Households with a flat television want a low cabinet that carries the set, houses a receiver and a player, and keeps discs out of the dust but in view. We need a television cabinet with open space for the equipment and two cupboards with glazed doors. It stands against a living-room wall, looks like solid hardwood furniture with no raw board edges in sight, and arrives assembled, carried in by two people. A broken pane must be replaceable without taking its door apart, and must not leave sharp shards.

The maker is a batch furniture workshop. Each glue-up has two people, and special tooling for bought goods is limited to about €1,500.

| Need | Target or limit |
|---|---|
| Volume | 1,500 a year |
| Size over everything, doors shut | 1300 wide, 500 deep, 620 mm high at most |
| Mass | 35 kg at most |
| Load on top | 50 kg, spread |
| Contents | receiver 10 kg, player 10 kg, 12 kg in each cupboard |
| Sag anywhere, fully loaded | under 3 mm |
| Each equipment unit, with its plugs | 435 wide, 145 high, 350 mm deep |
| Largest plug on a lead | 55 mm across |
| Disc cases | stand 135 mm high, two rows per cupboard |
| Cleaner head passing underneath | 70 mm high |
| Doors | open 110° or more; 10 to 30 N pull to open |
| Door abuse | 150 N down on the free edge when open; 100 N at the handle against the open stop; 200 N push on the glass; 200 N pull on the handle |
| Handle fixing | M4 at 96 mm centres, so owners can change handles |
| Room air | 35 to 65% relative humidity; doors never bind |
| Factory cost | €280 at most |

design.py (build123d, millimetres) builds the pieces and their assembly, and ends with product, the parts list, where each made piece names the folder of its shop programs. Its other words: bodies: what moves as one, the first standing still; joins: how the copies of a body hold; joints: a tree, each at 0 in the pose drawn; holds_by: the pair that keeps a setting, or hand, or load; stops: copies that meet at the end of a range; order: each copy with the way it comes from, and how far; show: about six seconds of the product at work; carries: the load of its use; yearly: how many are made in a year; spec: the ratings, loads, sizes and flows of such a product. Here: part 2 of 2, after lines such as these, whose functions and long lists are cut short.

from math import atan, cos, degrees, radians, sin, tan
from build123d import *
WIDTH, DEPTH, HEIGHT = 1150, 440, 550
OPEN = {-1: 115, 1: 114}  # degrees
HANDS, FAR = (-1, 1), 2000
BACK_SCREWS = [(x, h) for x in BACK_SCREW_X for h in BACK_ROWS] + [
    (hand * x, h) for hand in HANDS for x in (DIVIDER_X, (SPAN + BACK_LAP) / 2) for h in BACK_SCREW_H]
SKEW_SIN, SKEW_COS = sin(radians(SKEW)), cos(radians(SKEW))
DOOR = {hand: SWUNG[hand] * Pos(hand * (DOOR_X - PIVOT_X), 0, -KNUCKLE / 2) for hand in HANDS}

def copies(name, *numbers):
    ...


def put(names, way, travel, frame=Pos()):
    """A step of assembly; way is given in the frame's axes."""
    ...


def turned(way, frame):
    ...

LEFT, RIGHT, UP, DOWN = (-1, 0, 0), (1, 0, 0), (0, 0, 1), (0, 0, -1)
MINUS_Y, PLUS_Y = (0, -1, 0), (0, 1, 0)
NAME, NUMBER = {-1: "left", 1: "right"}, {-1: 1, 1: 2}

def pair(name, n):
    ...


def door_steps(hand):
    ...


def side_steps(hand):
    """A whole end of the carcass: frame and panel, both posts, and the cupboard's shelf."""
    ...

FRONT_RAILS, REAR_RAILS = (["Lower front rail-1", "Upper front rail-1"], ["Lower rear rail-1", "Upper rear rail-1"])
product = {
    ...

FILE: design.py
    "order": [  # carcass, top and doors are sanded, stained and lacquered after glue-up, before glass and fittings
        {"group": "centre shelf", "steps": [{"put": ["Centre shelf-1"]}, put("Centre lip-1", MINUS_Y, 20)]},
        *[{"group": f"cupboard shelf {n}", "steps": [{"put": [f"Cupboard shelf-{n}"]}, put(f"Cupboard lip-{n}", MINUS_Y, 20)]} for n in (1, 2)],
        *[{"group": f"{NAME[h]} side", "steps": side_steps(h)} for h in HANDS],
        {"group": "top", "steps": [
            {"put": ["Top panel-1"]}, put(copies("Batten", 1, 2, 3), DOWN, 20), put("Top edge-1", MINUS_Y, 30), put("Top edge-2", PLUS_Y, 30),
            put("Top end-1", LEFT, 40), put("Top end-2", RIGHT, 40)]},
        {"group": "back", "steps": [{"put": ["Back-1"]}, put(pair("Cable rim", 1), PLUS_Y, 20)]},
        *[{"group": f"{NAME[h]} door", "steps": door_steps(h)} for h in HANDS],
        {"put": ["Bottom-1"]}, put(FRONT_RAILS[0], DOWN, 60), put(pair("Upright", 1), UP, 40), put(pair("Divider", 1), PLUS_Y, 420),
        put("@centre shelf", PLUS_Y, 420), put(copies("Bottom screw", *range(1, 7)), DOWN, 60),
        put([FRONT_RAILS[1], REAR_RAILS[1]], UP, 60), put(copies("Rail screw", 1, 2, 3, 4), UP, 60),
        put("@left side", LEFT, 320),
        {"put": [REAR_RAILS[0]], "path": [[30, 0, 0], [0, 60, 0]]},  # laid against its seat's shoulder and pushed home in the left post
        put("@right side", RIGHT, 320),  # a case clamp closes both sides; only then is the rear rail's wet lap cramped to the bottom
        put("@top", UP, 30),
        put(copies("Top screw", 1, 2, 3, 4), (0, -SKEW_SIN, -SKEW_COS), 250), put(copies("Top screw", 5, 6, 7, 8), (0, SKEW_SIN, -SKEW_COS), 250),
        put("@back", PLUS_Y, 40), put(copies("Back screw", *range(1, len(BACK_SCREWS) + 1)), PLUS_Y, 40),
        put("Wall strap-1", PLUS_Y, 40), put(pair("Strap screw", 1), PLUS_Y, 60),
        *[step for h, n in NUMBER.items() for step in (
            put(f"@{NAME[h]} door", MINUS_Y, 60),
            {"put": copies("Post hinge screw", *range(4 * n - 3, 4 * n + 1)), "path": [[-h * 40, 0, 0], [0, -260, 0]]},
            {"put": [f"Catch case-{n}", f"Catch magnet-{n}"], "path": [[0, 0, -20], [0, -80, 0]]},
            put(pair("Catch screw", n), DOWN, 30))]],
    "show": [{"move": {"left door": -OPEN[-1], "right door": -OPEN[1]}, "seconds": 2},
             {"move": {"left door": 0}, "seconds": 2}, {"move": {"right door": 0}, "seconds": 2}],
    "carries": [{"on": ["Top panel-1"], "newtons": 500}, {"on": ["Centre shelf-1"], "newtons": 100}, {"on": ["Bottom-1"], "newtons": 200},
                {"on": ["Cupboard shelf-1"], "newtons": 70}, {"on": ["Cupboard shelf-2"], "newtons": 70}],
    "spec": {"size": [None, None, HEIGHT], "grams": 31000,
             "loads": [load for h, n in NUMBER.items() for load in (  # a hand leans on the door, forces it at its stops, pushes the pane and pulls the handle
                 {"on": f"Handle stile {NAME[h]}-1", "newtons": 150, "way": DOWN},
                 {"joint": f"{NAME[h]} door", "newtons": 100},
                 {"on": f"Pane-{n}", "newtons": 200, "way": turned(DOWN, DOOR[h])},
                 {"on": f"Handle-{n}", "newtons": 200, "way": turned(UP, DOOR[h])})]},
}
